Hand-over after visiting a start-up that rents robots to small machine shops. A renter needs an arm at one machine this week and at another next week, without a fitter. Their first units go to waiting users, and they expect 50 a year.

They need a six-axis industrial arm on a relocatable docking platform. It carries 50 kg at the tool flange and reaches 2,500 mm from its upright axis to the wrist centre. From the base up, the axes turn at 180, 175, 175, 250, 250 and 360 deg/s. The arm must serve machines all round it, a full circle. Tools fit ISO 9409-1-100-6-M8. The control cabinet stands apart and is a separate job; the supply is 400 V three-phase, 8 kW. Coolant and chips fly, so IP65.

The customer's carrier is given. It is 900 mm wide and 180 mm high, rises by 100 mm and lifts 1,250 kg. Its four lifting points stand 500 mm apart along its travel and 700 mm across. A probe with 6 bar air and 24 V rises 390 mm from their middle along its travel and 215 mm to one side. It parks within 10 mm.

Docked, the unit may cover 1.5 by 1.6 m of concrete floor. On the move it passes doors 2.4 m wide and 2.7 m high. Back at a known place, the tool must return to its taught points within 0.5 mm at full reach. Nobody may be able to set the unit down the wrong way round, and it must stay held if air or current fails. People pass on two adjoining sides, and the unit has to notice them.

We cut, weld, machine, print and coat in house. Our suppliers cast, forge, mould, extrude, bend tube, cut gears and assemble electronics.

# The design

**What tips and what has to be held**

The worst load is the arm stretched level with 50 kg on it. I estimate the link arm at 105 kg, the elbow with its drives at 105 kg, and forearm and wrist at 50 kg, centred 0.58, 1.24 and 2.14 m from the shoulder axis. The load sits at 2.51 m. That makes 424 kg m, or 4.2 kN m. Acceleration raises the shoulder's torque to a peak of 9 kN m.

Standing free, about 1,090 kg acting 485 mm inside the outer edge of the feet resists at most 5.2 kN m. The platform would tip, so it must be locked to the floor.

**Catching a platform that lands 20 mm out**

Levelling feet and hand-tightened bolts need a fitter. I use four bought clamp modules under the legs, which lock by springs and open at 6 bar. They come down on hardened studs on two anchored floor plates. The studs stand 810 mm apart across the platform, so 9 kN m pulls at each of two studs with 9,000 / 0.81 / 2 = 5.6 kN. A module holds 75 kN.

A module's mouth is 54 mm wide and a stud's tip 29 mm, so a foot may land 12.5 mm aside. The carrier can err by 10 mm at pick-up and again at set-down, 20 mm in all, so guides inboard of the feet, on wider floor plates, must first bring the feet within 12.5 mm. Still to be shaped and tested, they must rise above the studs yet let the lifted modules pass over. Four tight studs would fight each other. One stud centres, one is cut to two lands and stops rotation, and two have 0.4 mm of play and only pull down. A pin beside one stud of each floor plate meets solid metal if the platform comes down reversed.

**A frame with a tunnel through it**

The carrier enters and leaves by one long side, through an opening 1,050 mm wide. The pads under the belly end 200 mm above the floor, 20 mm over the lowered carrier. After touching them it has 80 mm of lift left, and the studs are 40 mm high. With 180 mm legs and 10 mm panels at both ends, the frame becomes 1,430 mm long.

A frame of square tubes would still need plates for seat, soles and covers. I choose S355 plate, cut by laser and welded: two pairs of slotted 12 mm ribs between belly and deck, carrying a 38 mm seat plate. The seat and the four soles are milled after welding, because welding pulls them out of plane.

**Lifting 50 kg at full stretch**

A motor straight on a 59:1 reducer would have to hold 4,200 / 59 = 71 N m, and it would block the hollow centre. For A1 and A2 I set the motor beside the reducer, with a 28:70 spur stage. The total is 147.5:1, and the shoulder motor holds 28 N m against its 32. At 180 deg/s the A1 motor turns at 4,425 rpm, under its 4,500.

A3 has 26:62 teeth and the same reducer ratio. Its 12.5 N m motor gives 1.76 kN m before losses, against about 1.0 kN m from load and forearm.

The link arm is ductile iron with 9 mm walls. Aluminium would bend more than twice as far at the same section. The link bows outward: along its middle its inner face runs 204 to 222 mm beside the arm's plane, so the 92 mm radius forearm can fold past it. Beyond the elbow every kilogram loads two axes, so those castings are A356 aluminium.

**Turning past a full circle**

A1 turns 370 degrees, so a fixed stop would cut its range short. A lug on the column pushes a slider along a rod on the base, up to a polyurethane ring and a crush sleeve at each end. A sleeve takes 80 kN over 24 mm, 1.9 kJ. In the 40 by 36 mm lug that is 56 MPa of shear.

The stretched, loaded arm, an estimated 900 kg m², holds 4.4 kJ at 180 deg/s, which is too much. The cabinet must therefore limit A1's speed over the last 30 degrees at each end, in two channels, to less than 118 deg/s, since motor and gears add energy of their own.

**Three wrist drives in one tube**

Motors in the wrist would be simple. But the two for A5 and A6, of 4 kg each, moved from there to behind the elbow, take about 8 x 9.81 x 1.35 = 106 N m off A3. So all three wrist motors sit at the rear and drive two nested tubes, 40 and 25 mm, and a 12 mm shaft. Belts and mitre gears carry A5 and A6 round the corners.

That shaft is 1.1 m long. Held only by its end bearings, 1.02 m apart, it would whirl near 1,400 rpm, and it runs at 3,540. Two acetal bushes cut the longest span to about 380 mm, which puts whirling near 10,000 rpm.

**Castings, plate and bar at fifty a year**

Fifty a year pays for sand-casting patterns but not for dies. The castings carry draft from their parting, and 2.5 mm of stock where they are machined. The arm's flat covers are laser-cut sheet on foam. Most shafts start as ground bar. The gear case and bearing plates are milled or turned aluminium. Reducers, motors, gears, belts, clamp modules and connectors are bought.

**Cables, air and permission to move**

Hoses outside the arm would snag on machines. The harness runs inside through A1, A2 and A3, in tubes of 52 and 43 mm bore, and is clamped before and after each of them. No cable passes A4.

Power and signals reach the platform through a floating connector at one leg. Air and valve current come only from the carrier, and a latching relay passes that current only when the arm is folded. If either fails, the springs lock. A 275 degree scanner on one deck corner looks along both open sides.

**Building and servicing**

The floor plates are anchored first. The frame gets its clamps, hoses and covers, then the base and turntable go on as one unit, followed by the A2 drive and the link. The arm is built on a bench and hung on the link last, then oil is filled and the axes are mastered.

The A3 motor comes out through a side hatch with the arm propped. Three stay screws pass through the wall of the wrist's oil room, so their copper washers are renewed whenever they come out.

**Check against the brief**

- Payload: missed for continuous work at full stretch, where 4.2 kN m exceeds the A2 reducer's 4.0 kN m rating, even with the load's centre at the flange. Short moves stay under the 9 kN m peak, and the brake holds 40 x 147.5 = 5.9 kN m. A2 needs a reducer rated for that load plus the tool's overhang, at some cost in weight.
- Reach: met, 175 + 1,290 + 1,036 = 2,501 mm.
- Axis speeds: missed by A1 in the last 30 degrees at each end of its range, and on paper by A2 raising the stretched arm and A3 raising the forearm. Otherwise the motors' 4,500 rpm allow all six, but A2 and A3 are to be tested under load: raising the stretched arm at full speed asks 12.8 kW of a 5.5 kW motor, and raising the forearm alone about 3.1 kW of a 3 kW one. To ask the buyer: may A1, A2 and A3 slow there? If not, A1 needs end stops that take 4.4 kJ plus the energy of its own motor and gears, and A2 and A3 stronger motors.
- Full circle: met, 370 degrees. Low down the arm can reach its own platform, so the cell must bar that space.
- Tool flange: met, six M8 threads on a 100 mm circle, a 63 mm recess and an 8 mm pin hole.
- Supply: missed at the peak, the mean to be tested. Raising the stretched arm at full speed takes about 12.8 kW for a moment, so 8 kW can hold only as a mean. The cabinet must hold all axes together within 8 kW, from stored energy or, if the buyer lets A2 slow there, by gentler lifts and starts.
- IP65: to be tested. The wrist's oil rooms have no vent; I expect 0.2 bar when warm, against seals good for 0.5.
- Carrier: met on the side away from the docking connector. The pads stand 500 by 700 mm apart, the air coupling 390 and 215 mm from their middle. Toward it, the lifted clamp modules, 105 mm above the floor, would hit the 130 mm high floor socket. A floor stop must keep the carrier from leaving that way. The carrier lifts about 1,090 kg with the load, an estimate without A2's heavier reducer or stronger motors. The finished unit is to be weighed against the 1,250 kg.
- Parking error: missed at the studs alone, 20 mm against 12.5 mm, and by more if the carrier stands askew. The air coupling must keep its air while guides and studs shift the platform by up to 20 mm on the carrier, but it is bolted fast. It needs a mount that floats so far, unless the buyer can say that the probe does. Whether its 34 mm mouth catches the probe is to be tested.
- Floor space: met, about 1,305 by 1,430 mm of the 1,500 by 1,600 allowed.
- Doors: met, about 1,970 mm wide and 2,370 mm high when lifted, against 2,400 and 2,700 mm. The folded arm overhangs one end by some 540 mm.
- Return to taught points: to be tested. From one docking to the next, stud play alone can shift the tool by 0.04 + 0.08 x 3,430 / 810 = 0.38 mm, which leaves little for tilt and the arm's own scatter.
- Wrong way round: met, by the pins, which stand 14 mm proud where a reversed module has no hole.
- Held without air or current: met at the modules, 5.6 kN against 75 kN each. The anchors' pull has yet to be worked out for the floor's concrete.
- Moving without a fitter: missed until the floor guides are in and the air coupling or its probe floats. Then clamps and connector need no tools, but each new place must have its floor plates anchored once.
- Noticing people: not shown yet. The range that the scanner needs must be worked out from the arm's reach and stopping time, then tested on site.

**Open points**

Not yet in the model that follows:

- Holding up its release: floor guides, carrier stop, the air coupling's float, the sums for anchors and scanner, A2 reducer, the cabinet's 8 kW limit and its limit on A1's speed.
- Waiting for the buyer: A1 end stops, A2 and A3 motors.

design.py (build123d, millimetres) builds the pieces and their assembly, and ends with product, the parts list, where each made piece names the folder of its shop programs. Its other words: bodies: what moves as one, the first standing still; joins: how the copies of a body hold; joints: a tree, each at 0 in the pose drawn; stops: copies that meet at the end of a range; couples: gears, screws, belts and cables; followers: pushed along until they touch; cables: drawn only; order: each copy with the way it comes from, and how far; show: about six seconds of the product at work; stands: false if it is held, hung or bolted down; mounted: what a wall, door or bench holds; pushed: stays until it is moved on; yearly: how many are made in a year; spec: the ratings, loads, sizes and flows of such a product; drives: what moves each axis; tools: tool points with their payload. Part 1 of 6:

FILE: design.py
import functools
import math
from typing import NamedTuple

from build123d import *


# ---------------------------------------------------------------- axes
SEAT_Z = 592  # the arm's mounting face above the floor
A2_X, A2_Z = 175, 575  # A2 ahead of A1, and above the mounting face
LINK, A4_Z, FORE, HAND = 1290, 50, 1035, 185  # A2 to A3, A3 to A4, A3 to A5, A5 to the flange
POSE = {"A1": 90, "A2": -136.5, "A3": 151.5, "A4": 0, "A5": 44, "A6": 0}  # the controller's angles
LIMITS = {"A1": (-185, 185), "A2": (-175, 60), "A3": (-120, 165), "A4": (-180, 180), "A5": (-125, 125), "A6": (-350, 350)}
OVERRUN = 2  # degrees from a limit to its buffer

# Each link's frame has x forward along the link, y to the arm's left and z up.
BASE = Pos(0, 0, SEAT_Z)
COLUMN = BASE * Rot(0, 0, -POSE["A1"])
SHOULDER = COLUMN * Pos(A2_X, 0, A2_Z) * Rot(0, POSE["A2"], 0)
ARM = SHOULDER * Pos(LINK, 0, 0) * Rot(0, POSE["A3"], 0) * Pos(0, 0, A4_Z)
WRIST = ARM * Pos(FORE, 0, 0) * Rot(0, POSE["A5"], 0)

# ---------------------------------------------------------------- shop standards
PITCH = {3: 0.5, 4: 0.7, 5: 0.8, 6: 1, 8: 1.25, 10: 1.5, 12: 1.75, 16: 2}
TAP_DRILL = {3: 2.5, 4: 3.3, 5: 4.2, 6: 5, 8: 6.8, 10: 8.5, 12: 10.2, 16: 14}
CLEARANCE = {3: 3.4, 4: 4.5, 5: 5.5, 6: 6.6, 8: 9, 10: 11, 12: 13.5, 16: 17.5}
COUNTERBORE = {3: 6.5, 4: 8, 5: 10, 6: 11, 8: 15, 10: 18, 12: 20, 16: 26}
POINT = math.tan(math.radians(20)) / 2  # the cone of a 140 degree drill, for each mm of diameter
JIG_POINT = math.tan(math.radians(31)) / 2  # the same at 118 degrees
TOOLING = (8.5, 18)
PLAY, WIDE_PLAY = 0.04, 0.1  # off each spigot and sliding shaft; off those in a circled bore
GRIP = 0.02  # a bearing's seat is N7
RING_CORD, RING_GROOVE = 2, (2.7, 1.5)  # an O-ring on a face: its groove's width and depth squeeze it by a quarter
STOCK, DRAFT = 2.5, math.tan(math.radians(1.2))  # on castings
BREAK = 0.4  # the chamfer on cut edges that a hand meets
UP = (Align.CENTER, Align.CENTER, Align.MIN)


def face_x(x, way=1, y=0, z=0):
    """A face that looks along x; its second coordinate is the height."""
    return Plane((x, y, z), (0, way, 0), (way, 0, 0))


def face_y(y, way=1, x=0, z=0):
    """A face that looks along y; its second coordinate is the height."""
    return Plane((x, y, z), (-way, 0, 0), (0, way, 0))


def face_z(z, way=1, x=0, y=0):
    return Plane((x, y, z), (1, 0, 0), (0, 0, way))


def polar(r, angle, about=(0, 0)):
    return about[0] + r * math.cos(math.radians(angle)), about[1] + r * math.sin(math.radians(angle))


def radial(about, angle, r, y):
    """A face that looks away from an axis along y; its first coordinate runs along that axis."""
    (x, z), (u, v) = polar(r, angle, about), polar(1, angle)
    return Plane((x, y, z), (0, 1, 0), (u, 0, v))


def ring(circle, count, about=(0, 0), start=0.5):
    """Evenly spaced points, the first one `start` pitches from x."""
    return [polar(circle / 2, 360 * (k + start) / count, about) for k in range(count)]


def corners(u, v, about=(0, 0)):
    return [(about[0] + a * u, about[1] + b * v) for a, b in ((1, 1), (-1, 1), (-1, -1), (1, -1))]


def flipped(points):
    """The same points or circles, seen from the far side."""
    return [(-p[0], *p[1:]) for p in (points[::-1] if len(points[0]) == 3 else points)]


# ---------------------------------------------------------------- outlines and bodies
def hull(circles, plane=Plane.XY, z=0, grow=0):
    """The outline round circles (u, v, radius), listed anticlockwise. A negative radius presses in from outside."""
    circles = [(u, v, r + grow) for u, v, r in circles]
    if len(circles) == 1:
        return Wire.make_circle(circles[0][2], spot(plane, circles[0][:2], z))
    pairs = list(zip(circles, circles[1:] + circles[:1]))
    normals = [math.degrees(math.atan2(b[1] - a[1], b[0] - a[0]) - math.acos((a[2] - b[2]) / math.dist(a[:2], b[:2]))) for a, b in pairs]
    edges = []
    for k, (a, b) in enumerate(pairs):
        on = lambda circle, angle: plane.from_local_coords((*polar(circle[2], angle, circle), z))
        sweep = (normals[k] - normals[k - 1]) % 360 - 360 * (a[2] < 0)
        edges.append(Edge.make_three_point_arc(*(on(a, normals[k - 1] + sweep * t) for t in (0, 0.5, 1))))
        edges.append(Edge.make_line(on(a, normals[k]), on(b, normals[k])))
    return Wire(edges)


def oblong(length, width, radius, about=(0, 0)):
    return [(*p, radius) for p in corners(length / 2 - radius, width / 2 - radius, about)]


def prism(circles, z0, z1, plane=Plane.XY, grow=0):
    return Solid.extrude(Face(hull(circles, plane, z0, grow)), plane.z_dir * (z1 - z0))


def tapered(circles, levels, plane=Plane.XY):
    """A drafted body: the outline at each level (height, growth)."""
    return Solid.make_loft([hull(circles, plane, z, grow) for z, grow in levels], ruled=True)


def spun(profile, plane=Plane.XY, angle=360):
    """A closed profile (radius, height) revolved about the plane's normal."""
    return Solid.revolve(Face(Wire.make_polygon([plane.from_local_coords((r, 0, z)) for r, z in profile])), angle, Axis(plane.origin, plane.z_dir))


def drum(rows, plane=Plane.XY):
    """A full body of revolution through rows (radius, height)."""
    return spun([(0, rows[0][1]), *rows, (0, rows[-1][1])], plane)


def sleeve(bore, outside, z0, z1, plane=Plane.XY):
    return spun([(bore / 2, z0), (outside / 2, z0), (outside / 2, z1), (bore / 2, z1)], plane)


def roof(plane, reach, stock=STOCK):
    """What is trimmed off a flat end that crosses the parting, so that it has draft, and keeps its stock out to `reach`."""
    ridge = stock + reach * DRAFT
    outline = [(-2 * reach, ridge - 2 * reach * DRAFT), (0, ridge), (2 * reach, ridge - 2 * reach * DRAFT), (2 * reach, 60), (-2 * reach, 60)]
    return Solid.extrude(Face(Wire.make_polygon([plane.from_local_coords((-500, v, z)) for v, z in outline])), plane.x_dir * 1000)


def barrel(rows, plane, stock=(STOCK, STOCK)):
    """A drum whose axis lies in the parting. Rows rise; both ends get their stock and draft."""
    (r0, z0), (r1, z1) = rows[0], rows[-1]
    longer = lambda a, b, z: (a[0] + (a[0] - b[0]) * min(abs((z - a[1]) / (a[1] - b[1])), 0.5), z)
    body = drum([longer(rows[0], rows[1], z0 - 10), *rows[1:-1], longer(rows[-1], rows[-2], z1 + 10)], plane)
    back = Plane(plane.offset(z0).origin, -plane.x_dir, -plane.z_dir)
    return body.cut(roof(back, r0, stock[0]), roof(plane.offset(z1), r1, stock[1]))


def rounded(points, radii):
    """A closed polygon with a radius at each corner."""
    bends = []
    for k, (point, r) in enumerate(zip(map(Vector, points), radii)):
        a, b = ((Vector(points[(k + step) % len(points)]) - point).normalized() for step in (-1, 1))
        half = math.radians(a.get_angle(b)) / 2
        bends.append([point + a * (r / math.tan(half)), point + (a + b).normalized() * (r / math.sin(half) - r), point + b * (r / math.tan(half))] if r else [point] * 3)
    edges = []
    for bend, following, r in zip(bends, bends[1:] + bends[:1], radii):
        if r:
            edges.append(Edge.make_three_point_arc(*bend))
        edges.append(Edge.make_line(bend[2], following[0]))
    return Wire(edges)


def section(x, y0, y1, z0, z1, lean0, lean1, r, drop=0, wall=0):
    """A faceted section across x. Its sides have a crease on the parting, z = 0, and lean in from there; the top falls and the bottom rises by `drop` toward y0."""
    y0, y1, z0, z1 = y0 + wall, y1 - wall, z0 + wall, z1 - wall
    tall, r = max(z1, -z0), max(r - wall, 6)
    points = [(y1, 0), (y1 - lean1 * z1 / tall, z1), (y0 + lean0 * z1 / tall, z1 - drop), (y0, 0), (y0 - lean0 * z0 / tall, z0 + drop), (y1 + lean1 * z0 / tall, z0)]
    return rounded([(x, *p) for p in points], [0, r, r, 0, r, r])


def lofted(rows, wall=0, ruled=False):
    return Solid.make_loft([section(*row, wall=wall) for row in rows], ruled)


# ---------------------------------------------------------------- machined features
# A side lists what is cut from one direction. Heights count from its plane, and are negative in the metal.
class Facing(NamedTuple):
    outline: list
    top: float
    floor: float = 0
    entry: tuple = None  # where a wall stands close by: the cutter comes in here, and keeps within the outline


class Pocket(NamedTuple):
    outline: list
    top: float
    floor: float
    lead: float = 0
    cored: float = None  # the stock round a hole that is there already


class Bore(NamedTuple):
    d: float
    top: float
    floor: float
    at: tuple = (0, 0)
    lead: float = 0  # chamfer at the mouth
    cored: float = 0  # the hole that is there already
    fine: bool = False  # a bearing's seat that lies too deep for a chamfer


class Rim(NamedTuple):
    """The broken edge round a machined face."""
    outline: list
    top: float = 0


class RimArc(NamedTuple):
    """The broken edge of a round face, between the two angles over which it lies open."""
    d: float
    at: tuple
    angles: tuple
    top: float = 0


class RimLine(NamedTuple):
    """A straight broken edge, with the metal on its right."""
    at: list
    top: float = 0


class BackFacing(NamedTuple):
    d: float
    top: float
    floor: float
    past: float  # the bore that the cutter passes through, or the flange that it goes round


class Tapped(NamedTuple):
    size: int
    at: list
    depth: float
    top: float = 0
    through: bool = False
    lead: float = 0


class Clear(NamedTuple):
    size: int
    at: list
    floor: float
    top: float = 0
    seat: float = None  # the floor of a counterbore


class SpotFace(NamedTuple):
    d: float
    at: list
    top: float
    floor: float
    lead: float = 0


class Reamed(NamedTuple):
    d: float
    at: list
    depth: float
    top: float = 0
    through: bool = False


class Tooling(NamedTuple):
    """Holes by which a heavy piece is screwed to the machine's table, drilled first in a jig."""
    at: list
    top: float
    floor: float
    sunk: float = None  # the floor of the wider mouth that takes the screw's head under a machined face


class Side(NamedTuple):
    plane: Plane
    cuts: list


def drilled_depth(cut):
    """How far the drill's full diameter goes under the top of a blind hole."""
    return cut.depth + (2.5 * PITCH[cut.size] if isinstance(cut, Tapped) else 2)


def hole_rows(cut):
    """The half section of a hole, from its mouth down."""
    if isinstance(cut, Tooling):
        r, mouth = TOOLING[0] / 2, TOOLING[1] / 2
        if cut.sunk is None:
            return [(r, cut.top), (r, cut.floor)]
        return [(mouth, cut.top), (mouth, cut.sunk), (r, cut.sunk - 2 * JIG_POINT * (mouth - r)), (r, cut.floor)]
    if isinstance(cut, SpotFace):
        return [(cut.d / 2 + cut.lead, cut.top)] + [(cut.d / 2, cut.top - cut.lead)] * bool(cut.lead) + [(cut.d / 2, cut.floor)]
    if isinstance(cut, Clear):
        r = CLEARANCE[cut.size] / 2
        if cut.seat is None:
            return [(r, cut.top), (r, cut.floor)]
        return [(COUNTERBORE[cut.size] / 2, cut.top), (COUNTERBORE[cut.size] / 2, cut.seat), (r, cut.seat), (r, cut.floor)]
    d, drill = (cut.size, TAP_DRILL[cut.size]) if isinstance(cut, Tapped) else (cut.d, cut.d - 0.2)
    lead = getattr(cut, "lead", 0)
    rows = [(d / 2 + lead, cut.top)] + [(d / 2, cut.top - lead)] * bool(lead) + [(d / 2, cut.top - cut.depth)]
    floor = cut.top - drilled_depth(cut)
    return rows if cut.through else rows + [(drill / 2, cut.top - cut.depth), (drill / 2, floor), (0, floor - POINT * drill)]


WEDGE = [(-2 * BREAK, BREAK), (BREAK, BREAK), (BREAK, -2 * BREAK)]  # what breaks an edge: outward and upward from it


def machine(*sides):
    """Takes the features of each side out of the piece in hand."""
    for plane, cuts in sides:
        for cut in cuts:
            if isinstance(cut, (Facing, Pocket)):
                tools = [prism(cut.outline, cut.floor, cut.top, plane)]
                if getattr(cut, "lead", 0):
                    tools.append(tapered(cut.outline, [(cut.top - cut.lead, 0), (cut.top, cut.lead)], plane))
            elif isinstance(cut, Rim):
                slope = tapered(cut.outline, [(cut.top - 4 * BREAK, 3 * BREAK), (cut.top + 2 * BREAK, -3 * BREAK)], plane)
                tools = [prism(cut.outline, cut.top - 3 * BREAK, cut.top + BREAK, plane, BREAK) - slope]
            elif isinstance(cut, RimArc):
                wedge = [(cut.d / 2 + out, cut.top + up) for out, up in WEDGE]
                tools = [spun(wedge, Plane(spot(plane, cut.at).location * Rot(0, 0, cut.angles[0])), cut.angles[1] - cut.angles[0])]
            elif isinstance(cut, RimLine):
                start, end = (plane.from_local_coords((*at, cut.top)) for at in cut.at)
                left = plane.z_dir.cross(end - start).normalized()
                tools = [Solid.extrude(Face(Wire.make_polygon([start + left * out + plane.z_dir * up for out, up in WEDGE])), end - start)]
            elif isinstance(cut, BackFacing):
                tools = [sleeve(*sorted((cut.d, cut.past + math.copysign(8, cut.past - cut.d))), cut.floor, cut.top, plane)]
            elif isinstance(cut, Bore):
                mouth = [(cut.d / 2 + cut.lead, cut.top), (cut.d / 2, cut.top - cut.lead)] if cut.lead else [(cut.d / 2, cut.top)]
                tools = [drum([*mouth, (cut.d / 2, cut.floor)], spot(plane, cut.at))]
            else:
                rows = hole_rows(cut)
                tools = [spun([(0, cut.top), *rows] + [(0, rows[-1][1])] * bool(rows[-1][0]), spot(plane, at)) for at in cut.at]
            add(tools, mode=Mode.SUBTRACT)


def tap(plane, size, depth, through=False):
    """A thread that is drilled and tapped in a jig, entered at the plane's origin."""
    rows = [(size / 2, 2), (size / 2, -depth)]
    drill, floor = TAP_DRILL[size], -depth - 2.5 * PITCH[size]
    tip = [(0, -depth)] if through else [(drill / 2, -depth), (drill / 2, floor), (0, floor - JIG_POINT * drill)]
    add(spun([(0, 2), *rows, *tip], plane), mode=Mode.SUBTRACT)


def jig_bore(plane, d, depth):
    """A plain hole that is drilled, or drilled and reamed, in a jig."""
    add(spun([(0, -depth - JIG_POINT * d), (d / 2, -depth), (d / 2, 1), (0, 1)], plane), mode=Mode.SUBTRACT)


def countersink(plane, d):
    """Breaks the edge of a hole that stays open."""
    add(drum([(d / 2 - 0.5, -BREAK - 0.5), (d / 2 + BREAK + 1, 1)], plane), mode=Mode.SUBTRACT)


def spot(plane, at, z=0):
    """The plane, moved to one of its points."""
    return plane.shift_origin(plane.from_local_coords(at)).offset(z)


def disc(d, at=(0, 0)):
    return [(*at, d / 2)]


def slot(width, at, toward, travel):
    """The outline in which a round thing slides so far each way, along its line to a point."""
    angle = math.degrees(math.atan2(toward[1] - at[1], toward[0] - at[0]))
    return [(*polar(way * travel, angle, at), width / 2) for way in (1, -1)]


def pin_holes(d, pins, thickness, top=0):
    """A reamed hole for the first dowel and a slot for the second, so that their distance needn't be exact."""
    return [Reamed(d, pins[:1], thickness, top, True), Pocket(slot(d + PLAY, pins[1], pins[0], 0.5), top, top - thickness - 0.3)]


# ---------------------------------------------------------------- mastering and harness clamps
GAUGE_THREAD, GAUGE_L, NOTCH, WITNESS = 10, 30, (8, 8), (3, 1)  # a cartridge; a notch insert and a drilled mark: diameter, depth
MASTERING = {"A1": 0, "A2": -90, "A3": 90, "A4": 0, "A5": 0, "A6": 0}  # the angles at which each pin drops into its notch; on A6 two marks line up


class Gauge(NamedTuple):
    """A cartridge's place. Its pin's tip is the plane's origin, 1 off the notch."""
    pin: Plane
    entry: float
    depth: float

    def thread(self):
        return self.pin.offset(self.entry), GAUGE_THREAD, self.depth, True


def make_mastering_cartridge():
    """The gauge screws into its back and pushes its sprung pin out."""
    r = GAUGE_THREAD / 2
    with BuildPart() as cartridge:
        add(drum([(0.5, 0), (1.5, 1), (1.5, 2), (r - 0.5, 2), (r, 2.5), (r, GAUGE_L)]))
        hexagon(5, GAUGE_L - 4, GAUGE_L)
    return cartridge.part


def make_mastering_notch():
    with BuildPart() as notch:
        r = (NOTCH[0] + GRIP) / 2
        add(drum([(r - 0.5, -NOTCH[1]), (r, 0.5 - NOTCH[1]), (r, 0)]))
        with BuildSketch(Plane.YZ):
            Rectangle(2, 2, rotation=45)
        extrude(amount=NOTCH[0], both=True, mode=Mode.SUBTRACT)
    return notch.part


CLAMP_HOLES, CLAMP_THREAD = ((0, -16), (0, 16)), 12


class Clamp(NamedTuple):
    """A split block that grips a bundle. Its foot is z = 0 and the cables run along x."""
    bore: float
    middle: float
    tapped: bool = True
    holes: tuple = CLAMP_HOLES


MAIN_CLAMP, LINK_CLAMP, ARM_CLAMP, BUNDLE_CLAMP = Clamp(39, 36), Clamp(28, 30), Clamp(22, 17, False), Clamp(28, 39, False, ((0, -19), (0, 19)))


def clamp_top(clamp):
    return clamp.middle + clamp.bore / 2 + 6


def make_harness_clamp(clamp):
    with BuildPart() as block:
        Box(16, max(clamp.bore, math.dist(*clamp.holes)) + 12, clamp_top(clamp), align=UP)
        add(drum([(clamp.bore / 2 + 1.5, -8), (clamp.bore / 2, -6), (clamp.bore / 2, 6), (clamp.bore / 2 + 1.5, 8)], face_x(0, 1, 0, clamp.middle)), mode=Mode.SUBTRACT)
        with Locations(*clamp.holes):
            Cylinder(3 if clamp.tapped else CLEARANCE[6] / 2, CLAMP_THREAD if clamp.tapped else clamp_top(clamp), align=UP, mode=Mode.SUBTRACT)
    return block.part


def clamp_threads(foot, clamp, plane):
    """Where a clamp's screws go into the face that it stands on, as seen on a parallel plane."""
    return [tuple(plane.to_local_coords(foot.from_local_coords(at)))[:2] for at in clamp.holes]


def clamp_holes(foot, wall):
    """For a clamp's screws, through the wall that it stands on."""
    return [(spot(Plane(foot.location * Rot(180, 0, 0)), at, wall), CLEARANCE[6], wall + 1) for at in CLAMP_HOLES]


# ---------------------------------------------------------------- reducers and motors, all sizes
class Reducer(NamedTuple):
    """A hollow cycloidal unit on two angular-contact bearings. The carrier's face is z = 0 and the input looks toward +z."""
    name: str
    ratio: int
    flange: float  # the case: flange, pilot, the face that it seats on, length, screws
    pilot: float
    seat: float
    length: float
    case_screws: tuple  # size, count, circle
    carrier: float
    carrier_screws: tuple
    shaft: float  # the eccentric shaft: outside, bore, length past the case
    bore: float
    stub: float
    grams: tuple  # case, carrier, input, a disc, a main bearing


class Motor(NamedTuple):
    """A servo motor. The flange is z = 0, the body lies toward +z and the shaft points to -z."""
    name: str
    torque: float
    brake: float
    frame: float
    length: float
    flange: float
    pilot: float
    screws: tuple  # size, circle
    shaft: float
    stub: float
    rotor: float
    stack: float
    plugs: float  # where the cables leave
    kg: float


class Stage(NamedTuple):
    """The spur stage before a main reducer, with the tube that lines its bore."""
    pinion: int
    wheel: int
    width: float
    wheel_screws: tuple
    tube: float
    tube_bore: float
    seal: float  # outside of the tube's shaft seal
    wall: float
    motor_at: float  # the motor's flange, from the carrier's face


LARGE = Reducer("cycloidal reducer, hollow unit 300, 59 to 1, 4000 N m", 59, 300, 250, 35, 110, (12, 16, 278), 226, (16, 12, 180), 100, 64, 10, (13000, 10900, 4300, 4600, 1000))
ELBOW = Reducer("cycloidal reducer, hollow unit 236, 59 to 1, 1600 N m", 59, 236, 192, 30, 84, (10, 12, 216), 172, (12, 12, 136), 86, 54, 10, (6600, 4800, 2500, 1600, 450))
ROLL = Reducer("cycloidal reducer, hollow unit 190, 89 to 1, 400 N m", 89, 190, 156, 26, 70, (8, 12, 174), 140, (10, 10, 112), 54, 40, 12, (3600, 3300, 670, 900, 250))
BEND = Reducer("cycloidal reducer, hollow unit 160, 79 to 1, 300 N m", 79, 160, 128, 24, 54, (6, 16, 147), 104, (8, 8, 80), 30, 21, 26, (2800, 1700, 230, 290, 110))
TWIST = BEND._replace(name="cycloidal reducer, hollow unit 160, 59 to 1, 220 N m", ratio=59, carrier_screws=(8, 6, 82), bore=15, stub=8)
CASE_FRONT, RECESS, PILOT_H = 5, 3, 3.5  # the case stands back from the carrier; depth of the carrier's recess; a motor's pilot

MAIN_MOTOR = Motor("servo motor 155 frame, 400 V, 5.5 kW, 32 N m at standstill, 4500 rpm at most, with shaft seal, resolver, PTC thermal protector and 24 V holding brake 40 N m", 32, 40, 155, 262, 14, 130, (10, 165), 32, 80, 88, 124, 65, 23)
ELBOW_MOTOR = Motor("servo motor 120 frame, 400 V, 3 kW, 12.5 N m at standstill, 4500 rpm at most, with shaft seal, resolver, PTC thermal protector and 24 V holding brake 16 N m", 12.5, 16, 120, 190, 14, 110, (8, 130), 24, 34, 66, 86, 105, 9.5)
WRIST_MOTOR = Motor("servo motor 90 frame, 400 V, 1.2 kW, 4.2 N m at standstill, 4500 rpm at most, with resolver, PTC thermal protector and 24 V holding brake 5 N m", 4.2, 5, 90, 150, 10, 80, (6, 100), 16, 45, 48, 56, 160, 4)

MODULE, SPUR_BACKLASH, MITRE_BACKLASH = 2.5, 0.06, 0.15  # off each gear's teeth
MAIN_STAGE = Stage(28, 70, 30, (8, 8, 84), 60, 52, 80, 12, 230)
ELBOW_STAGE = Stage(26, 62, 24, (6, 8, 70), 50, 43, 72, 20, 137)
GEAR_GAP, SEAL_W, TUBE_FLANGE, CABLE_BORE = 5, 8, (90, 6), 60
TUBE_RING, TUBE_END_PLAY, GUIDE_SEAT = 84, 0.2, (66, 12)  # the O-ring that holds a cable tube's flange down, and the gap over it; the seat of the cable guide under it
OIL_PORT, OIL_PORT_D, PORT_RING = (64, 0), 8, 11  # through a main reducer's carrier, and its O-ring
PLUG_THREAD = (16, 1.5, 16)  # size, pitch, depth


def centres(stage):
    return MODULE * (stage.pinion + stage.wheel) / 2


def chamber(reducer, stage):
    """The end of a gear chamber, from the carrier's face."""
    return reducer.length + GEAR_GAP + stage.width + 4


def screw_ring(pattern):
    return ring(pattern[2], pattern[1])


def motor_holes(motor, about=(0, 0)):
    return ring(motor.screws[1], 4, about)


def case_thread(reducer):
    """A4's screws pull hardest for their size on cast aluminium, and go deeper."""
    return 2 * reducer.case_screws[0] + (4 if reducer is ROLL else 2)


def reducer_seat(reducer, depth, cored=0, top=0):
    """The pilot and threads for a reducer's case."""
    return [Bore(reducer.pilot, top, top - depth, lead=1, cored=cored), Tapped(reducer.case_screws[0], screw_ring(reducer.case_screws), case_thread(reducer), top)]


def motor_seat(motor, at, depth, cored=0):
    """On an oil room: the O-ring's recess, the pilot and blind threads."""
    wide, deep = RING_GROOVE
    return [Bore(motor.pilot + 2 * wide, 0, -deep, at, cored=cored), Bore(motor.pilot, -deep, -PILOT_H - 0.5, at, lead=0.5, cored=cored), Tapped(motor.screws[0], motor_holes(motor, at), depth)]


def carrier_seat(reducer):
    """The recess for a main reducer's carrier, and under it those for the cable tube's flange, the cable guide and the oil port's O-ring."""
    under = -RECESS - TUBE_FLANGE[1]
    port = [SpotFace(PORT_RING + 2 * RING_CORD, [OIL_PORT], -RECESS, -RECESS - RING_GROOVE[1])] * (reducer is LARGE)
    return [Bore(reducer.carrier, 0, -RECESS, lead=0.5, cored=CABLE_BORE), Bore(TUBE_FLANGE[0], -RECESS, under, lead=0.5, cored=CABLE_BORE), Bore(GUIDE_SEAT[0], under, under - GUIDE_SEAT[1], cored=CABLE_BORE), *port]


# ---------------------------------------------------------------- platform
WIDTH, LENGTH, DECK_Z = 1000, 1430, 590
SKIN, PLATE, RIB, COVER_T = 6, 10, 12, 3  # thicknesses
LEG_W, LEG_L, LEG_R, LEG_Z = 190, 180, 56, 85  # a leg's width, length, the radius over its top, its underside
END_Z, SIDE_Z = 205, 250  # lower edges of the end panels and the sides
ALL_WELDED, ALL_OPEN = -math.inf, math.inf  # the height to which a plate's outline is open to the hand
UNDER_DECK, END_Y, INSIDE_X = DECK_Z - SKIN, LENGTH / 2 - LEG_L, WIDTH / 2 - PLATE
FOOT_X, FOOT_Y = (WIDTH - LEG_W) / 2, (LENGTH - LEG_L) / 2
FEET = corners(FOOT_X, FOOT_Y)
VENTS, VENT_PITCH, VENT_Z, VENT = 6, 48.5, 395, (78, 12)  # slanted slots in each leg
LEG_SLOT_Y, LEG_SLOT_Z, LEG_SLOT = 630, 210, (96, 42)
DECK_HOLES = [(x, y) for x in (298, 470) for y in (-70, 140)]
SIDE_COVERS = [(-325, 390), (85, 390), (410, 210)]  # middle and length
COVER_Z, COVER_H, COVER_R, COVER_LAP = 253, 205, 80, 26
RIB_X, RIB_Y, RIB_HOLE_Z = 140, 130, 420
SEAT_T, SOLE_T, SEAT_STOCK = 38, 23, 2  # seat and soles are faced after welding
SEAT_OUTLINE = [(172, 95, 30), (110, 148, 30), (-110, 148, 30), (-172, 95, 30), (-172, -95, 30), (-110, -148, 30), (110, -148, 30), (172, -95, 30)]
BASE_BOLTS = corners(180, 100) + corners(128, 155)
BASE_PINS, BASE_PIN = [(154, 127.5), (-154, -127.5)], 12
LIFT_PADS, LIFT_PAD = corners(250, 350), (75, 50)
VALVE_AT, VALVE_HOLES = (390, -330), [(-18, 0), (18, 0)]
INLET_AT, INLET_HOLES, INLET_NECK, INLET_H = (390, -215), [(-26, 0), (26, 0)], 28, 36  # the carrier's coupling under the belly
RELAY_AT, RELAY, RELAY_HOLES, RELAY_FOOT, RELAY_GLANDS = (250, -235), (58, 64, 36), [(-36, 0), (36, 0)], 4, [(12, 18), (12, -18), (-12, 0)]
HOSE_HOLE_Z, HOSE_HOLE, RIB_HOLE, RIB_HOLE_AT = 420, 36, 110, 380
FRAME_EARTH, EARTH_THREAD = (-FOOT_X, -400), 6  # on the belly plate
FLOOR_PLATE, FLOOR_X = (1280, 150, 25), -157
ANCHORS = [(side * x, y) for side in (1, -1) for x, y in ((192, 25), (168, -33))]
CLAMP_D, CLAMP_SCREWS, CLAMP_PINS = 160, (8, 6, 128), ring(128, 2, start=0)
CLAMP_H, CLAMP_PORT, CLAMP_SENSOR = LEG_Z - FLOOR_PLATE[2], (0, 14), (0, -14)
CLAMP_MOUTH, CLAMP_LAND, RELEASE_PORT = 7, 3, (-45, 22)  # the lead-in and the short land that centres; the port for a hand pump: angle, height
CLAMP_VENT = (40, 30)  # the filter through which the springs' room breathes: angle, height
CODING_X, CODING_PIN, CODING_DEPTH = 45, (12, 30), 16  # a pin beside one stud of each floor plate keeps the platform from seating the wrong way round
STUD_D, STUD_H, STUD_SPIGOT, STUD_FLOAT = 40, 40, (25, 6), 0.4
SCANNER_AT, SCANNER_EARS, SCANNER_PLUG = (402, -615), [(-57, 0), (57, 0)], (215, 28)  # its capped set-up socket: angle, height
COUPLER_Y, COUPLER_X, COUPLER_Z = -645, -564, 112  # the joint between socket and plug
COUPLER_EARS, COUPLER_FOOT = [(-45, 0), (45, 0)], 12
COUPLER_INSERT, COUPLER_FLOAT = (62, 72, 18), 2.5  # eight contact modules under the hood, and the room that they float in
COUPLER_FLOOR_SCREWS, COUPLER_LEG_SCREWS = [(COUPLER_X + x, COUPLER_Y + FOOT_Y) for x, _ in COUPLER_EARS], [(COUPLER_Y + y, 146) for y in (-32, 32)]


def vents(x):
    """Where the slots lie on the leg at x: along it, height, slant."""
    return [(x, VENT_Z - k * VENT_PITCH, -math.copysign(45, x)) for k in range(VENTS)]


def deck_threads():
    return [(face_z(DECK_Z, 1, SCANNER_AT[0] + x, SCANNER_AT[1] + y), 5, SKIN, True) for x, y in SCANNER_EARS]


def deck_openings():
    with BuildSketch() as openings:
        add(Face(hull(SEAT_OUTLINE, grow=1)))
        with Locations(*DECK_HOLES, SCANNER_AT):
            Circle(7)
    return openings.sketch


def leg_outline(inset):
    """The platform from the side, less so much at its top and ends."""
    y, z = LENGTH / 2 - inset, DECK_Z - inset
    return Face(rounded([(-y, LEG_Z), (y, LEG_Z), (y, z), (-y, z)], [0, 0, LEG_R - inset, LEG_R - inset]))


def make_deck_plate():
    with BuildPart() as deck:
        with BuildSketch(Plane.YZ):
            add(leg_outline(0))
            add(leg_outline(SKIN), mode=Mode.SUBTRACT)
        extrude(amount=WIDTH / 2, both=True)
        with Locations((0, END_Y + LEG_L, 0), (0, -END_Y - LEG_L, 0)):
            Box(WIDTH - 2 * LEG_W, 2 * LEG_L, 2 * DECK_Z, align=UP, mode=Mode.SUBTRACT)
        extrude(Pos(0, 0, UNDER_DECK) * deck_openings(), SKIN, dir=(0, 0, 1), mode=Mode.SUBTRACT)
        with BuildSketch(Plane.XZ):
            with Locations(*(Location((x, z), slant) for x, z, slant in vents(FOOT_X) + vents(-FOOT_X))):
                SlotOverall(*VENT)
        extrude(amount=LENGTH, both=True, mode=Mode.SUBTRACT)
        ends = deck.faces().filter_by(Plane.XZ).group_by(Axis.Y)
        rolls = deck.faces().filter_by(GeomType.CYLINDER).sort_by(SortBy.AREA)[-len(FEET):]
        skin = ShapeList([deck.faces().sort_by(Axis.Z)[-1], *rolls, *ends[0], *ends[-1]]).edges()
        chamfer([edge for edge in skin if skin.count(edge) == 1], BREAK)
        for thread in deck_threads():
            tap(*thread)
    return deck.part


def open_edges(face, height):
    """A plate's openings, and its outline up to a height; the rest lies in welds."""
    return [edge for wire in face.inner_wires() for edge in wire.edges()] + [edge for edge in face.outer_wire().edges() if edge.bounding_box().max.Y < height + BREAK]


def plate(flat, thickness, threads=(), open_to=None):
    """A flat piece on z = 0, with threads (size, points) right through. With open_to, its open edges are broken on both faces."""
    with BuildPart() as piece:
        extrude(flat, thickness, dir=(0, 0, 1))
        if open_to is not None:
            chamfer([edge for face in piece.faces().filter_by(Plane.XY) for edge in open_edges(face, open_to)], BREAK)
        for size, points in threads:
            with Locations(*points):
                Cylinder(size / 2, thickness, align=UP, mode=Mode.SUBTRACT)
    return piece.part


def cover_outline(length, inset=0):
    x, top = length / 2 - inset, COVER_H - inset
    return Face(rounded([(-x, inset), (x, inset), (x, top), (-x, top)], [8, 8, COVER_R - inset, COVER_R - inset]))


def cover_holes(length):
    return [(side * (length / 2 - COVER_LAP / 2), z) for side in (1, -1) for z in (COVER_LAP / 2, COVER_H - COVER_R)]


def cover_flat(length):
    with BuildSketch() as flat:
        add(cover_outline(length))
        with Locations(*cover_holes(length)):
            Circle(CLEARANCE[6] / 2, mode=Mode.SUBTRACT)
    return flat.sketch


def side_cover(length):
    with BuildPart() as cover:
        extrude(cover_flat(length), COVER_T, dir=(0, 0, 1))
        chamfer([edge for face in cover.faces().filter_by(Plane.XY) for edge in face.outer_wire().edges()], BREAK)
    return cover.part


def make_long_side_cover():
    return side_cover(SIDE_COVERS[0][1])


def make_short_side_cover():
    return side_cover(SIDE_COVERS[2][1])


def side_flat():
    with BuildSketch() as flat:
        add(leg_outline(SKIN))
        Rectangle(2 * (END_Y - PLATE), 2 * SIDE_Z, mode=Mode.SUBTRACT)
        with Locations((LEG_SLOT_Y, LEG_SLOT_Z), (-LEG_SLOT_Y, LEG_SLOT_Z)):
            SlotOverall(*LEG_SLOT, rotation=90, mode=Mode.SUBTRACT)
        for middle, length in SIDE_COVERS:  # service openings
            add(Pos(middle, COVER_Z) * cover_outline(length, COVER_LAP), mode=Mode.SUBTRACT)
    return flat.sketch


SIDE_THREADS = [(6, [(middle + u, COVER_Z + v) for middle, length in SIDE_COVERS for u, v in cover_holes(length)])]
LEFT_SIDE_THREADS = [*SIDE_THREADS, (8, COUPLER_LEG_SCREWS)]


def make_right_side_plate():
    return plate(side_flat(), PLATE, SIDE_THREADS, open_to=SIDE_Z)


def make_left_side_plate():
    return plate(side_flat(), PLATE, LEFT_SIDE_THREADS, open_to=SIDE_Z)


def leg_flat():
    y = LENGTH / 2 - SKIN
    with BuildSketch() as flat:
        add(Face(rounded([(END_Y, LEG_Z), (y, LEG_Z), (y, UNDER_DECK), (END_Y, UNDER_DECK)], [0, 0, LEG_R - SKIN, 0])))
        with Locations((LEG_SLOT_Y, LEG_SLOT_Z)):
            SlotOverall(*LEG_SLOT, rotation=90, mode=Mode.SUBTRACT)
    return flat.sketch


def make_leg_plate():
    return plate(leg_flat(), PLATE, open_to=LEG_Z)


def end_flat():
    with BuildSketch() as flat:
        with Locations((0, LEG_Z)):
            Rectangle(2 * INSIDE_X, UNDER_DECK - LEG_Z, align=(Align.CENTER, Align.MIN))
        Rectangle(WIDTH - 2 * LEG_W, 2 * END_Z, mode=Mode.SUBTRACT)
        with Locations(*((side * x, z) for side in (1, -1) for x, z in ((FOOT_X, HOSE_HOLE_Z), (FOOT_X + 50, LEG_SLOT_Z)))):
            Circle(HOSE_HOLE / 2, mode=Mode.SUBTRACT)
    return flat.sketch


def make_end_panel():
    return plate(end_flat(), PLATE, open_to=END_Z)


def rib_flat(half, crossing, slots_up):
    """The ribs slot into each other, and carry the seat plate in a notch."""
    low, middle = SIDE_Z + PLATE, (SIDE_Z + PLATE + SEAT_Z - SEAT_T) / 2
    with BuildSketch() as flat:
        with Locations((0, low)):
            Rectangle(2 * half, UNDER_DECK - low, align=(Align.CENTER, Align.MIN))
        with Locations((0, SEAT_Z)):
            Rectangle(410, 2 * SEAT_T, mode=Mode.SUBTRACT)
        with Locations((crossing, middle), (-crossing, middle)):
            Rectangle(RIB + 0.4, 200, align=(Align.CENTER, Align.MIN if slots_up else Align.MAX), mode=Mode.SUBTRACT)
        with Locations(*((u, RIB_HOLE_Z) for u in (-RIB_HOLE_AT, 0, RIB_HOLE_AT))):
            Circle(RIB_HOLE / 2, mode=Mode.SUBTRACT)
    return flat.sketch


def long_rib_flat():
    return rib_flat(END_Y - PLATE, RIB_Y, True)


def cross_rib_flat():
    return rib_flat(INSIDE_X, RIB_X, False)


def make_long_rib():
    return plate(long_rib_flat(), RIB)


def make_cross_rib():
    return plate(cross_rib_flat(), RIB)


def belly_flat():
    with BuildSketch() as flat:
        Rectangle(2 * INSIDE_X, 2 * (END_Y - PLATE))
        with Locations((0, -330), (0, 0), (0, 330)):  # hand holes and drains
            RectangleRounded(200, 180, 40, mode=Mode.SUBTRACT)
        with Locations(INLET_AT):
            Circle(INLET_NECK / 2 + 0.5, mode=Mode.SUBTRACT)
    return flat.sketch


BELLY_THREADS = [(12, LIFT_PADS), (EARTH_THREAD, [FRAME_EARTH]), (4, [(u + x, v + y) for (u, v), holes in ((VALVE_AT, VALVE_HOLES), (RELAY_AT, RELAY_HOLES)) for x, y in holes]),
                 (6, [(INLET_AT[0] + x, INLET_AT[1] + y) for x, y in INLET_HOLES])]


def make_belly_plate():
    return plate(belly_flat(), PLATE, BELLY_THREADS, open_to=ALL_WELDED)


SEAT_SIDE = Side(face_z(SEAT_T), [Tooling(corners(100, 90), SEAT_STOCK, -SEAT_T, -6), Facing(SEAT_OUTLINE, SEAT_STOCK), Tapped(16, BASE_BOLTS, 28), Reamed(BASE_PIN, BASE_PINS, 18)])


def make_seat_plate():
    with BuildPart() as seat:
        add(prism(SEAT_OUTLINE, 0, SEAT_T))
        machine(SEAT_SIDE)
    return seat.part


def sole_flat():
    with BuildSketch() as flat:
        with Locations((0, (LEG_L - SKIN) / 2 - LEG_L / 2)):
            Rectangle(LEG_W - 2 * PLATE, LEG_L - SKIN)
        Circle(28, mode=Mode.SUBTRACT)
    return flat.sketch


SOLE_PIN = 8
SOLE_SIDE = Side(face_z(0, -1), [Tooling(corners(66, 64), SEAT_STOCK, -SOLE_T, -6), Facing(oblong(LEG_W - 2 * PLATE, LEG_L, 2), SEAT_STOCK),
                                 Tapped(CLAMP_SCREWS[0], screw_ring(CLAMP_SCREWS), 16), Reamed(SOLE_PIN, CLAMP_PINS, 12)])


def make_sole_plate():
    with BuildPart() as sole:
        extrude(sole_flat(), SOLE_T, dir=(0, 0, 1))
        machine(SOLE_SIDE)
    return sole.part


def floor_flat():
    with BuildSketch() as flat:
        with Locations((FLOOR_X, 0)):
            RectangleRounded(*FLOOR_PLATE[:2], 12)
        with Locations(*ANCHORS):
            Circle(9.5, mode=Mode.SUBTRACT)
    return flat.sketch


STUD_SEATS = [(FOOT_X, 0), (-FOOT_X, 0)]
FLOOR_SIDE = Side(face_z(FLOOR_PLATE[2]), [Bore(STUD_SPIGOT[0], 0, -STUD_SPIGOT[1] - 0.5, at, lead=0.5) for at in STUD_SEATS])
CODING_HOLE = (face_z(FLOOR_PLATE[2], 1, FOOT_X + CODING_X), CODING_PIN[0], CODING_DEPTH)
FLOOR_THREADS = [(16, STUD_SEATS), (12, [(-250, 0), (250, 0)]), (8, COUPLER_FLOOR_SCREWS)]  # the M12 are for levelling


def make_floor_plate():
    with BuildPart() as floor:
        add(plate(floor_flat(), FLOOR_PLATE[2], FLOOR_THREADS, open_to=ALL_OPEN))
        machine(FLOOR_SIDE)
        jig_bore(*CODING_HOLE)
    return floor.part


STUD_GROOVE, STUD_SEAT = (34, 14, 22), 22  # for the clamp's slides: diameter, from, to; where the screw's head bears
STUD_TAPER, STUD_TIP = 14, 29  # with the module's mouth, it catches a platform that comes down 12 aside


def stud_profile(play, stock=0, groove=True):
    """One stud centres the platform, one keeps it from turning, and two only pull it down; they differ in the band under the groove."""
    band, head, spigot = ((d - less) / 2 + stock for d, less in ((STUD_D, play), (STUD_D, STUD_FLOAT), (STUD_SPIGOT[0], PLAY)))
    (waist, low, high), foot = STUD_GROOVE, -STUD_SPIGOT[1]
    neck = [(band, low), (waist / 2, low), (waist / 2, high), (head, high)] if groove else [(band, low + 1), (head, low + 2)] * (band > head)
    return [(CLEARANCE[16] / 2, foot), (spigot - 0.5 - stock, foot), (spigot, foot + 0.5 + stock), (spigot, 0), (band, 0), *neck, (head, STUD_H - STUD_TAPER - 2.6 * stock), (STUD_TIP / 2, STUD_H),
            (COUNTERBORE[16] / 2, STUD_H), (COUNTERBORE[16] / 2, STUD_SEAT), (CLEARANCE[16] / 2, STUD_SEAT)]


def make_centring_stud():
    return round_piece(stud_profile(PLAY))


def make_floating_stud():
    return round_piece(stud_profile(STUD_FLOAT))


DIAMOND = [(0, 22), (-17.2, 9), (-17.2, -9), (0, -22), (17.2, -9), (17.2, 9)]  # it leaves two lands, across the line to the centring stud


def make_diamond_stud():
    with BuildPart() as stud:
        add(spun(stud_profile(PLAY)))
        with BuildSketch():
            Circle(STUD_D)
            Polygon(*DIAMOND, align=None, mode=Mode.SUBTRACT)
        extrude(amount=STUD_GROOVE[1], mode=Mode.SUBTRACT)
    return stud.part


def make_clamp_module():
    """Springs drive three slides into the stud's groove; 6 bar draws them back. One sensor reports them locked, another the module seated. The slides are left out"""
    r, bore, land = CLAMP_D / 2, STUD_D / 2, CLAMP_MOUTH + CLAMP_LAND
    with BuildPart() as module:
        add(spun([(bore + CLAMP_MOUTH, 0), (r - 3, 0), (r, 3), (r, CLAMP_H - 2), (r - 2, CLAMP_H), (0, CLAMP_H), (0, STUD_H + 4), (bore + 1, STUD_H + 4), (bore + 1, land + 2), (bore, land), (bore, CLAMP_MOUTH)]))
        machine(Side(face_z(0, -1), [Clear(CLAMP_SCREWS[0], screw_ring(CLAMP_SCREWS), -CLAMP_H, 0, -14), Bore(CODING_PIN[0] + 4, 0, -17, (CODING_X, 0), lead=1)]),
                Side(face_z(CLAMP_H), [Reamed(SOLE_PIN, CLAMP_PINS, 12)]), Side(Plane(Rot(0, 0, RELEASE_PORT[0]) * face_x(r, 1, 0, RELEASE_PORT[1]).location), [Bore(12, 0, -6)]))
        with Locations((*CLAMP_PORT, CLAMP_H), (*CLAMP_SENSOR, CLAMP_H)):  # push-in fitting, and the sensors' plug
            Cylinder(7, 14, align=UP)
        add(drum([(7, -2), (7, 6), (5, 6), (5, 18)], Plane(Rot(0, 0, CLAMP_VENT[0]) * face_x(r, 1, 0, CLAMP_VENT[1]).location)))
    return module.part


def make_floor_anchor():
    with BuildPart() as anchor:
        Cylinder(8, FLOOR_PLATE[2], align=UP)  # its shank in the concrete is left out
        with BuildSketch(Plane.XZ):
            with BuildLine():
                Polyline((16, FLOOR_PLATE[2] + 3), (16, FLOOR_PLATE[2]), (0, FLOOR_PLATE[2]), (0, FLOOR_PLATE[2] + 13))
                RadiusArc((0, FLOOR_PLATE[2] + 13), (16, FLOOR_PLATE[2] + 3), 18)
            make_face()
        revolve(axis=Axis.Z)
    return anchor.part


def make_lifting_pad():
    with BuildPart() as pad:
        add(drum([(6, -PLATE), (6, 0), (LIFT_PAD[0] / 2, 0), (LIFT_PAD[0] / 2, LIFT_PAD[1] - 4), (LIFT_PAD[0] / 2 - 4, LIFT_PAD[1])]))
    return pad.part


VALVE_H = 22


def make_clamp_valve():
    with BuildPart() as valve:
        Box(90, 36, VALVE_H, align=UP)
        with Locations((-66, 0, 1)):  # coil and plug
            Box(42, 28, 52, align=UP)
        with Locations(*((x, y, VALVE_H) for x, y in [*corners(36, 10), (0, 0)])):  # push-in fittings
            Cylinder(6, 12, align=UP)
        machine(Side(face_z(VALVE_H), [Clear(4, VALVE_HOLES, -VALVE_H)]))
    return valve.part


RELAY_TOP = RELAY[2] + 14


def make_consent_relay():
    """Its two contacts lie in the valve's two leads."""
    with BuildPart() as relay:
        add(prism(oblong(*RELAY[:2], 5), 0, RELAY[2]))
        add(prism([(*at, 7) for at in RELAY_HOLES], 0, RELAY_FOOT))
        with Locations(*RELAY_GLANDS):
            Cylinder(7, RELAY_TOP, align=UP)
        machine(Side(face_z(RELAY_FOOT), [Clear(4, RELAY_HOLES, -RELAY_FOOT)]))
    return relay.part


def make_carrier_coupling():
    """It hangs under the belly, which is z = 0. The carrier's probe enters it as the lifting pads are taken up."""
    with BuildPart() as coupling:
        add(prism(oblong(70, 40, 6), 0, INLET_H))
        add(drum([(INLET_NECK / 2, -PLATE - 4), (INLET_NECK / 2, 0)]))
        machine(Side(face_z(INLET_H), [Bore(26, 0, -22, lead=4), Clear(6, INLET_HOLES, -INLET_H)]))
    return coupling.part


EARTH_LUG = face_x(20, 1, 0, 8)


def make_earth_stud():
    """With its ring lug and nut."""
    r = EARTH_THREAD / 2
    with BuildPart() as stud:
        add(drum([(r, -8), (r, 13)]))
        hexagon(10, 0, 5, Mode.ADD)
        add(prism([(0, 0, 6), (12, 0, 3)], 5, 6))
        hexagon(10, 6, 11, Mode.ADD)
        add(drum([(2.8, -10), (2.8, 0)], EARTH_LUG))
    return stud.part


def make_dome_nut():
    with BuildPart() as nut:
        hexagon(10, 0, 4.8, Mode.ADD)
        Cylinder(4.75, 7.25, align=UP)
        with Locations((0, 0, 7.25)):
            Sphere(4.75)
        Cylinder(EARTH_THREAD / 2, 7.2, align=UP, mode=Mode.SUBTRACT)
    return nut.part


def make_scanner_body():
    with BuildPart() as body:
        add(drum([(49, 0), (49, 38), (45, 44), (30, 44), (30, 88), (47, 88), (47, 95), (42, 100)]))
        add(prism([(*at, 8) for at in SCANNER_EARS], 0, 14))
        add(drum([(8, 40), (8, 58), (6, 60)], Plane(Rot(0, 0, SCANNER_PLUG[0]) * face_x(0, 1, 0, SCANNER_PLUG[1]).location)))
        machine(Side(face_z(14), [Clear(5, SCANNER_EARS, -14)]))
    return body.part


def make_scanner_window():
    with BuildPart() as window:
        add(spun([(30, 44), (33, 44), (42, 62), (46, 88), (30, 88)]))
    return window.part


def make_dock_socket():
    """Its shuttered contacts stand on a raised boss that sheds chips and water."""
    top = COUPLER_Z - FLOOR_PLATE[2]
    with BuildPart() as socket:
        add(prism(oblong(66, 90, 6), 0, top))
        add(prism([(*at, 11) for at in COUPLER_EARS], 0, COUPLER_FOOT))
        add(tapered(oblong(*COUPLER_INSERT[:2], 6), [(top, 0), (top + COUPLER_INSERT[2] - 3, 0), (top + COUPLER_INSERT[2], -3)]))
        machine(Side(face_z(COUPLER_FOOT), [Clear(8, COUPLER_EARS, -COUPLER_FOOT)]))
    return socket.part


def make_dock_plug():
    """The hood on the leg. It comes down over the socket's boss once the studs have centred the platform, and its contacts float."""
    reach = -WIDTH / 2 - COUPLER_X
    with BuildPart() as plug:
        with BuildSketch(Plane.XZ):
            add(Face(rounded([(-40, 1), (reach, 1), (reach, 132), (-40, 132)], [4, 0, 0, 80])))
        extrude(amount=45, both=True)
        add(prism(oblong(*COUPLER_INSERT[:2], 6), 0, COUPLER_INSERT[2] + 1, grow=COUPLER_FLOAT), mode=Mode.SUBTRACT)
        machine(Side(face_x(-40, -1), [Clear(8, [(COUPLER_Y - y, z - COUPLER_Z) for y, z in COUPLER_LEG_SCREWS], -40 - reach, 0, -10 - reach)]))
    return plug.part


# ---------------------------------------------------------------- base
A1_OUT = 175  # height of the A1 carrier's face
BASE_TOP, BASE_FLOOR = A1_OUT + RECESS, 27
FLANGE_Z = (5, 26)  # the flange stands on four pads
FLANGE_OUTLINE = [(172, 100, 40), (115, 147, 40), (-115, 147, 40), (-172, 100, 40), (-172, -100, 40), (-115, -147, 40), (115, -147, 40), (172, -100, 40)]
CONE = [(208, 20), (146, BASE_TOP + STOCK)]
BOLT_SEAT = 24
BOX_FOOT, BOX_TOP = (-392, -246, 100), (-352, -250, 94, 232)  # the connector box: rear, front, half width, height
CHANNEL = (97, 174)
NOSE = (228, 48, 172)  # the boss at the front: its end, half width, height
BOX_SLOPE = math.degrees(math.atan2(BOX_TOP[0] - BOX_FOOT[0], BOX_TOP[3] - FLANGE_Z[0]))
BOX_REAR = Plane(Pos((BOX_FOOT[0] + BOX_TOP[0]) / 2, 0, (FLANGE_Z[0] + BOX_TOP[3]) / 2) * Rot(0, BOX_SLOPE, 0) * face_x(0, -1).location)

NOSE_FRONT = Plane(Pos(NOSE[0] - 2, 0, (FLANGE_Z[0] + NOSE[2]) / 2) * Rot(0, -math.degrees(math.atan2(4, NOSE[2] - FLANGE_Z[0])), 0) * face_x(0).location)
CONNECTOR_PLATE, CONNECTOR_WINDOW, CONNECTOR_SCREWS = (156, 180), oblong(116, 140, 12), corners(68, 80)
MOTOR_SOCKET, DATA_SOCKET, PANEL_EARTH = (-26, 0), (28, -26), (28, 40)
INSPECTION_COVER, INSPECTION_SCREWS, INSPECTION_HOLE = (60, 80), corners(20, 28), 32  # the harness's loop is looked at through it
A1_DRAIN, DRAIN_SEAT = face_x(222, 1, 0, 158), 25  # a drilling leads from A1's oil port to a plug on the nose
BASE_EARTH = face_z(A1_OUT - BASE_FLOOR, -1, -120)
FLOOR_MOUTH, FLOOR_COVER, FLOOR_COVER_Z, FLOOR_COVER_SCREWS = 296, 334, 9, ring(316, 8)  # the cover under the base
BOX_WALLS = 10
BOX_LEAN = math.degrees(math.atan2(BOX_FOOT[2] - BOX_TOP[2], BOX_TOP[3] - FLANGE_Z[0] - 2 * BOX_WALLS))
BASE_CLAMP = Plane(Pos(-278, BOX_FOOT[2] - BOX_WALLS, FLANGE_Z[0] + BOX_WALLS) * Rot(BOX_LEAN, 0, 0) * face_y(0, -1, 0, 95).location)  # on the side wall, within reach of the connector window
A1_MARK, GAUGE_BOSS = (236, 246), (22, 30, 257)  # the radius and height of A1's notch; the cartridge's boss on the connector box: length, width, top
A1_GAUGE = Gauge(face_x(-A1_MARK[0] - 1, -1, 0, A1_MARK[1]), 38, 26)
# A1 turns more than once round, so its stop trails: the column's lug pushes a slider along a rod, up to a buffer on either ear.
# A buffer is a polyurethane ring, and behind it a sleeve that crushes by 24 at 80 kN. That takes 1.9 kJ: the stretched arm with its load at 120 degrees a second, the upright one at full speed.
STOP_LUG = (210, 20, 186, 222)  # reach, half width, from, to
STOP_ROD, ROD_AT, SLIDER, SLIDER_T, SLIDER_PLAY = 25, (-226, 200), (-246, -190, 172, 220), 25, 0.3  # the slider's x and z, from and to
TRACK_W, TRACK_X = 70, SLIDER[0] + 38  # the milled track under the slider
SLIDER_NOSE = (-177, 184, 208)  # it reaches in under the skirt, to the lug's root: x, and the heights between which it slants
STOP_RING, CRUSH_L, EAR, EAR_TOP = (42, 8), 34, (-256, -205, 34), 226  # the ring's outside and length, the sleeve's length; an ear: x from, x to, thickness
A1_STOP = LIMITS["A1"][1] + OVERRUN - 180
STOP_TRAVEL = round(polar(STOP_LUG[0], A1_STOP)[1] + polar(STOP_LUG[1], A1_STOP)[0] + SLIDER_T / 2)
SLIDER_Y = -51  # where the lug has left it
RING_Y = STOP_TRAVEL + SLIDER_T / 2
EAR_Y = RING_Y + STOP_RING[1] + CRUSH_L + 1
ROD_SCREW = face_z(EAR_TOP, 1, ROD_AT[0], EAR_Y + EAR[2] / 2)


def corner_bolts(k):
    """The two bolts of one corner, anticlockwise."""
    pair = [BASE_BOLTS[k], BASE_BOLTS[k + 4]]
    return pair[::-1] if k % 2 else pair


def bolt_pocket(k, grow=0):
    a, b = corner_bolts(k)
    return tapered([(*a, 22), (1.5 * a[0], 1.5 * a[1], 30), (1.5 * b[0], 1.5 * b[1], 30), (*b, 22)], [(0, grow), (200, grow + 8)])


def base_pads(grow=0):
    return [[(*at, 23 + grow) for at in corner_bolts(k)] for k in range(4)]


def box_bodies(wall=0):
    z, radius = FLANGE_Z[0] + wall, 14 - wall / 2
    between = lambda x0, x1, half, height: hull(oblong(x1 - x0 - 2 * wall, 2 * (half - wall), radius, ((x0 + x1) / 2, 0)), z=height)
    box = Solid.make_loft([between(*BOX_FOOT, z), between(*BOX_TOP[:3], BOX_TOP[3] - wall)], ruled=True)
    channel = Solid.make_loft([between(-300, -80, CHANNEL[0], z), between(-300, -80, CHANNEL[0] - 6, CHANNEL[1] - wall * 3)], ruled=True)
    nose = Solid.make_loft([between(90, NOSE[0], NOSE[1], z), between(90, NOSE[0] - 4, NOSE[1] - 4, NOSE[2] - wall * 3)], ruled=True)
    return [box, channel, nose]


def stop_block(wall=0):
    """The hollow buttress that carries both ears."""
    outline = oblong(EAR[1] - EAR[0] - 2 * wall, 2 * (EAR_Y + EAR[2] - wall), 5, ((EAR[0] + EAR[1]) / 2, 0))
    return tapered(outline, [(z, (EAR_TOP - z) * DRAFT) for z in (FLANGE_Z[0] + wall, CHANNEL[1] - 3 * wall if wall else EAR_TOP)])


@functools.cache
def base_casting():
    with BuildPart() as casting:
        add(drum(CONE) & tapered(oblong(500, 368, 10), [(10, 0), (200, -5)]))
        box, channel, nose = box_bodies()
        add(channel)
        add([bolt_pocket(k) for k in range(4)], mode=Mode.SUBTRACT)
        for part in (tapered(FLANGE_OUTLINE, [(FLANGE_Z[0], 0), (FLANGE_Z[1], -1)]), box, nose):
            add(part)
        for pad in base_pads():
            add(tapered(pad, [(-STOCK, -1), (FLANGE_Z[0], 0)]))
        add(stop_block() - tapered(oblong(100, 2 * EAR_Y, 5, (ROD_AT[0], 0)), [(CHANNEL[1], -1.1), (EAR_TOP + 1, 0)]))
        add(tapered(oblong(*GAUGE_BOSS[:2], 4, (BOX_TOP[1] - GAUGE_BOSS[0] / 2 - 1.5, 0)), [(BOX_TOP[3] - 2, 0.6), (GAUGE_BOSS[2], 0)]))
    return casting.part


@functools.cache
def base_room():
    ceiling = A1_OUT - BASE_FLOOR - STOCK
    with BuildPart() as room:
        add(drum([(168, 0), (168, 72), (140, ceiling)]))
        box, channel, nose = box_bodies(BOX_WALLS)
        add(channel)
        add([bolt_pocket(k, 13) for k in range(4)], mode=Mode.SUBTRACT)
        add(box)
        add(nose)
        add(stop_block(BOX_WALLS))
        add(sleeve(FLOOR_MOUTH, 2 * 172, -1, FLANGE_Z[1]), mode=Mode.SUBTRACT)
        add(drum([(CABLE_BORE / 2, 100), (CABLE_BORE / 2, BASE_TOP + 10)]))
        add(prism(CONNECTOR_WINDOW, -20, 5, BOX_REAR))
    return room.part


def base_sides():
    size, seat, earth = LARGE.carrier_screws[0], BASE_FLOOR - A1_OUT, [(BASE_EARTH.origin.X, 0)]
    tooling = Tooling(ring(LARGE.carrier_screws[2], 4, start=1 / 3), 7, -RECESS - BASE_FLOOR - STOCK - 1, -RECESS - 6)
    track = Pocket(oblong(TRACK_W, 2 * EAR_Y - 10, 11, (TRACK_X, 0)), CHANNEL[1] + 1 - BASE_TOP, SLIDER[2] - BASE_TOP)
    plug = Pocket(oblong(16, DRAIN_SEAT + 16, 7, (A1_DRAIN.origin.X + 8, 0)), NOSE[2] + 1 - BASE_TOP, A1_DRAIN.origin.Z - DRAIN_SEAT / 2 - BASE_TOP)
    top = Side(face_z(BASE_TOP), [tooling, Bore(2 * CONE[1][0] + 4, STOCK + 0.5, 0, cored=CABLE_BORE), *carrier_seat(LARGE), track, plug, SpotFace(34, BASE_BOLTS, FLANGE_Z[1] + 1 - BASE_TOP, BOLT_SEAT - BASE_TOP)])
    gate = Pocket(oblong(14, 60, 6.5, (NOSE[0] + 6, 0)), -FLANGE_Z[0] + 0.5, -FLANGE_Z[1])  # where the foundry's gate is milled off
    pin, other = [(u, -v) for u, v in BASE_PINS]
    pins = [Reamed(BASE_PIN, [pin], 15), Pocket(slot(BASE_PIN + PLAY, other, pin, 0.5), 0, -15)]
    cover = [Bore(FLOOR_COVER + 2, 1 - FLANGE_Z[0], -FLOOR_COVER_Z, cored=FLOOR_MOUTH), Tapped(6, FLOOR_COVER_SCREWS, 10, -FLOOR_COVER_Z)]
    under = Side(face_z(0, -1), [gate, *(Facing([(u, -v, r) for u, v, r in pad], 4) for pad in base_pads(1)), Clear(16, BASE_BOLTS, -FLANGE_Z[1]), *pins, *cover,
                                 Clear(size, screw_ring(LARGE.carrier_screws), seat - BASE_FLOOR, seat + STOCK + 1, seat),
                                 SpotFace(COUNTERBORE[size], earth, seat + STOCK + 2, seat), Tapped(EARTH_THREAD, earth, 10, seat)])
    return top, under


def base_threads():
    return [(spot(BOX_REAR, at), 6, 14, True) for at in CONNECTOR_SCREWS] + [(spot(NOSE_FRONT, at), 6, 14, True) for at in INSPECTION_SCREWS] + [(ROD_SCREW, 8, EAR_TOP - ROD_AT[1] - 10, True), A1_GAUGE.thread()]


def base_holes():
    """For inspection, the oil port, the stop's rod and the harness clamp."""
    ears = [(face_y(way * (EAR_Y + EAR[2] + 1), way, *ROD_AT), STOP_ROD, EAR[2] + 4) for way in (1, -1)]
    return [(NOSE_FRONT, INSPECTION_HOLE, 14), (face_z(A1_OUT, 1, *OIL_PORT), OIL_PORT_D, A1_OUT - A1_DRAIN.origin.Z), *ears, *clamp_holes(BASE_CLAMP, BOX_WALLS)]


BASE_MOUTHS = [*((face_y(way * (EAR_Y + EAR[2] + 0.3), way, *ROD_AT), STOP_ROD) for way in (1, -1)), (ROD_SCREW, 8), (face_x(BOX_TOP[1] - GAUGE_BOSS[0] - 1.7, -1, 0, A1_MARK[1]), 10)]
DRAIN_HOLE = (A1_DRAIN, PLUG_THREAD, A1_DRAIN.origin.X - OIL_PORT[0] + OIL_PORT_D / 2 + 2)


def make_base():
    with BuildPart() as base:
        add(base_casting())
        add(base_room(), mode=Mode.SUBTRACT)
        machine(*base_sides())
        across = base.edges().filter_by(Axis.Y)
        chamfer([across.sort_by_distance(at)[0] for at in ((TRACK_X + TRACK_W / 2, 0, CHANNEL[1]), (A1_DRAIN.origin.X, 0, NOSE[2]))], BREAK)
        plug_hole(*DRAIN_HOLE)
        for thread in base_threads():
            tap(*thread)
        for hole in base_holes():
            jig_bore(*hole)
        for mouth in BASE_MOUTHS:
            countersink(*mouth)
    return base.part
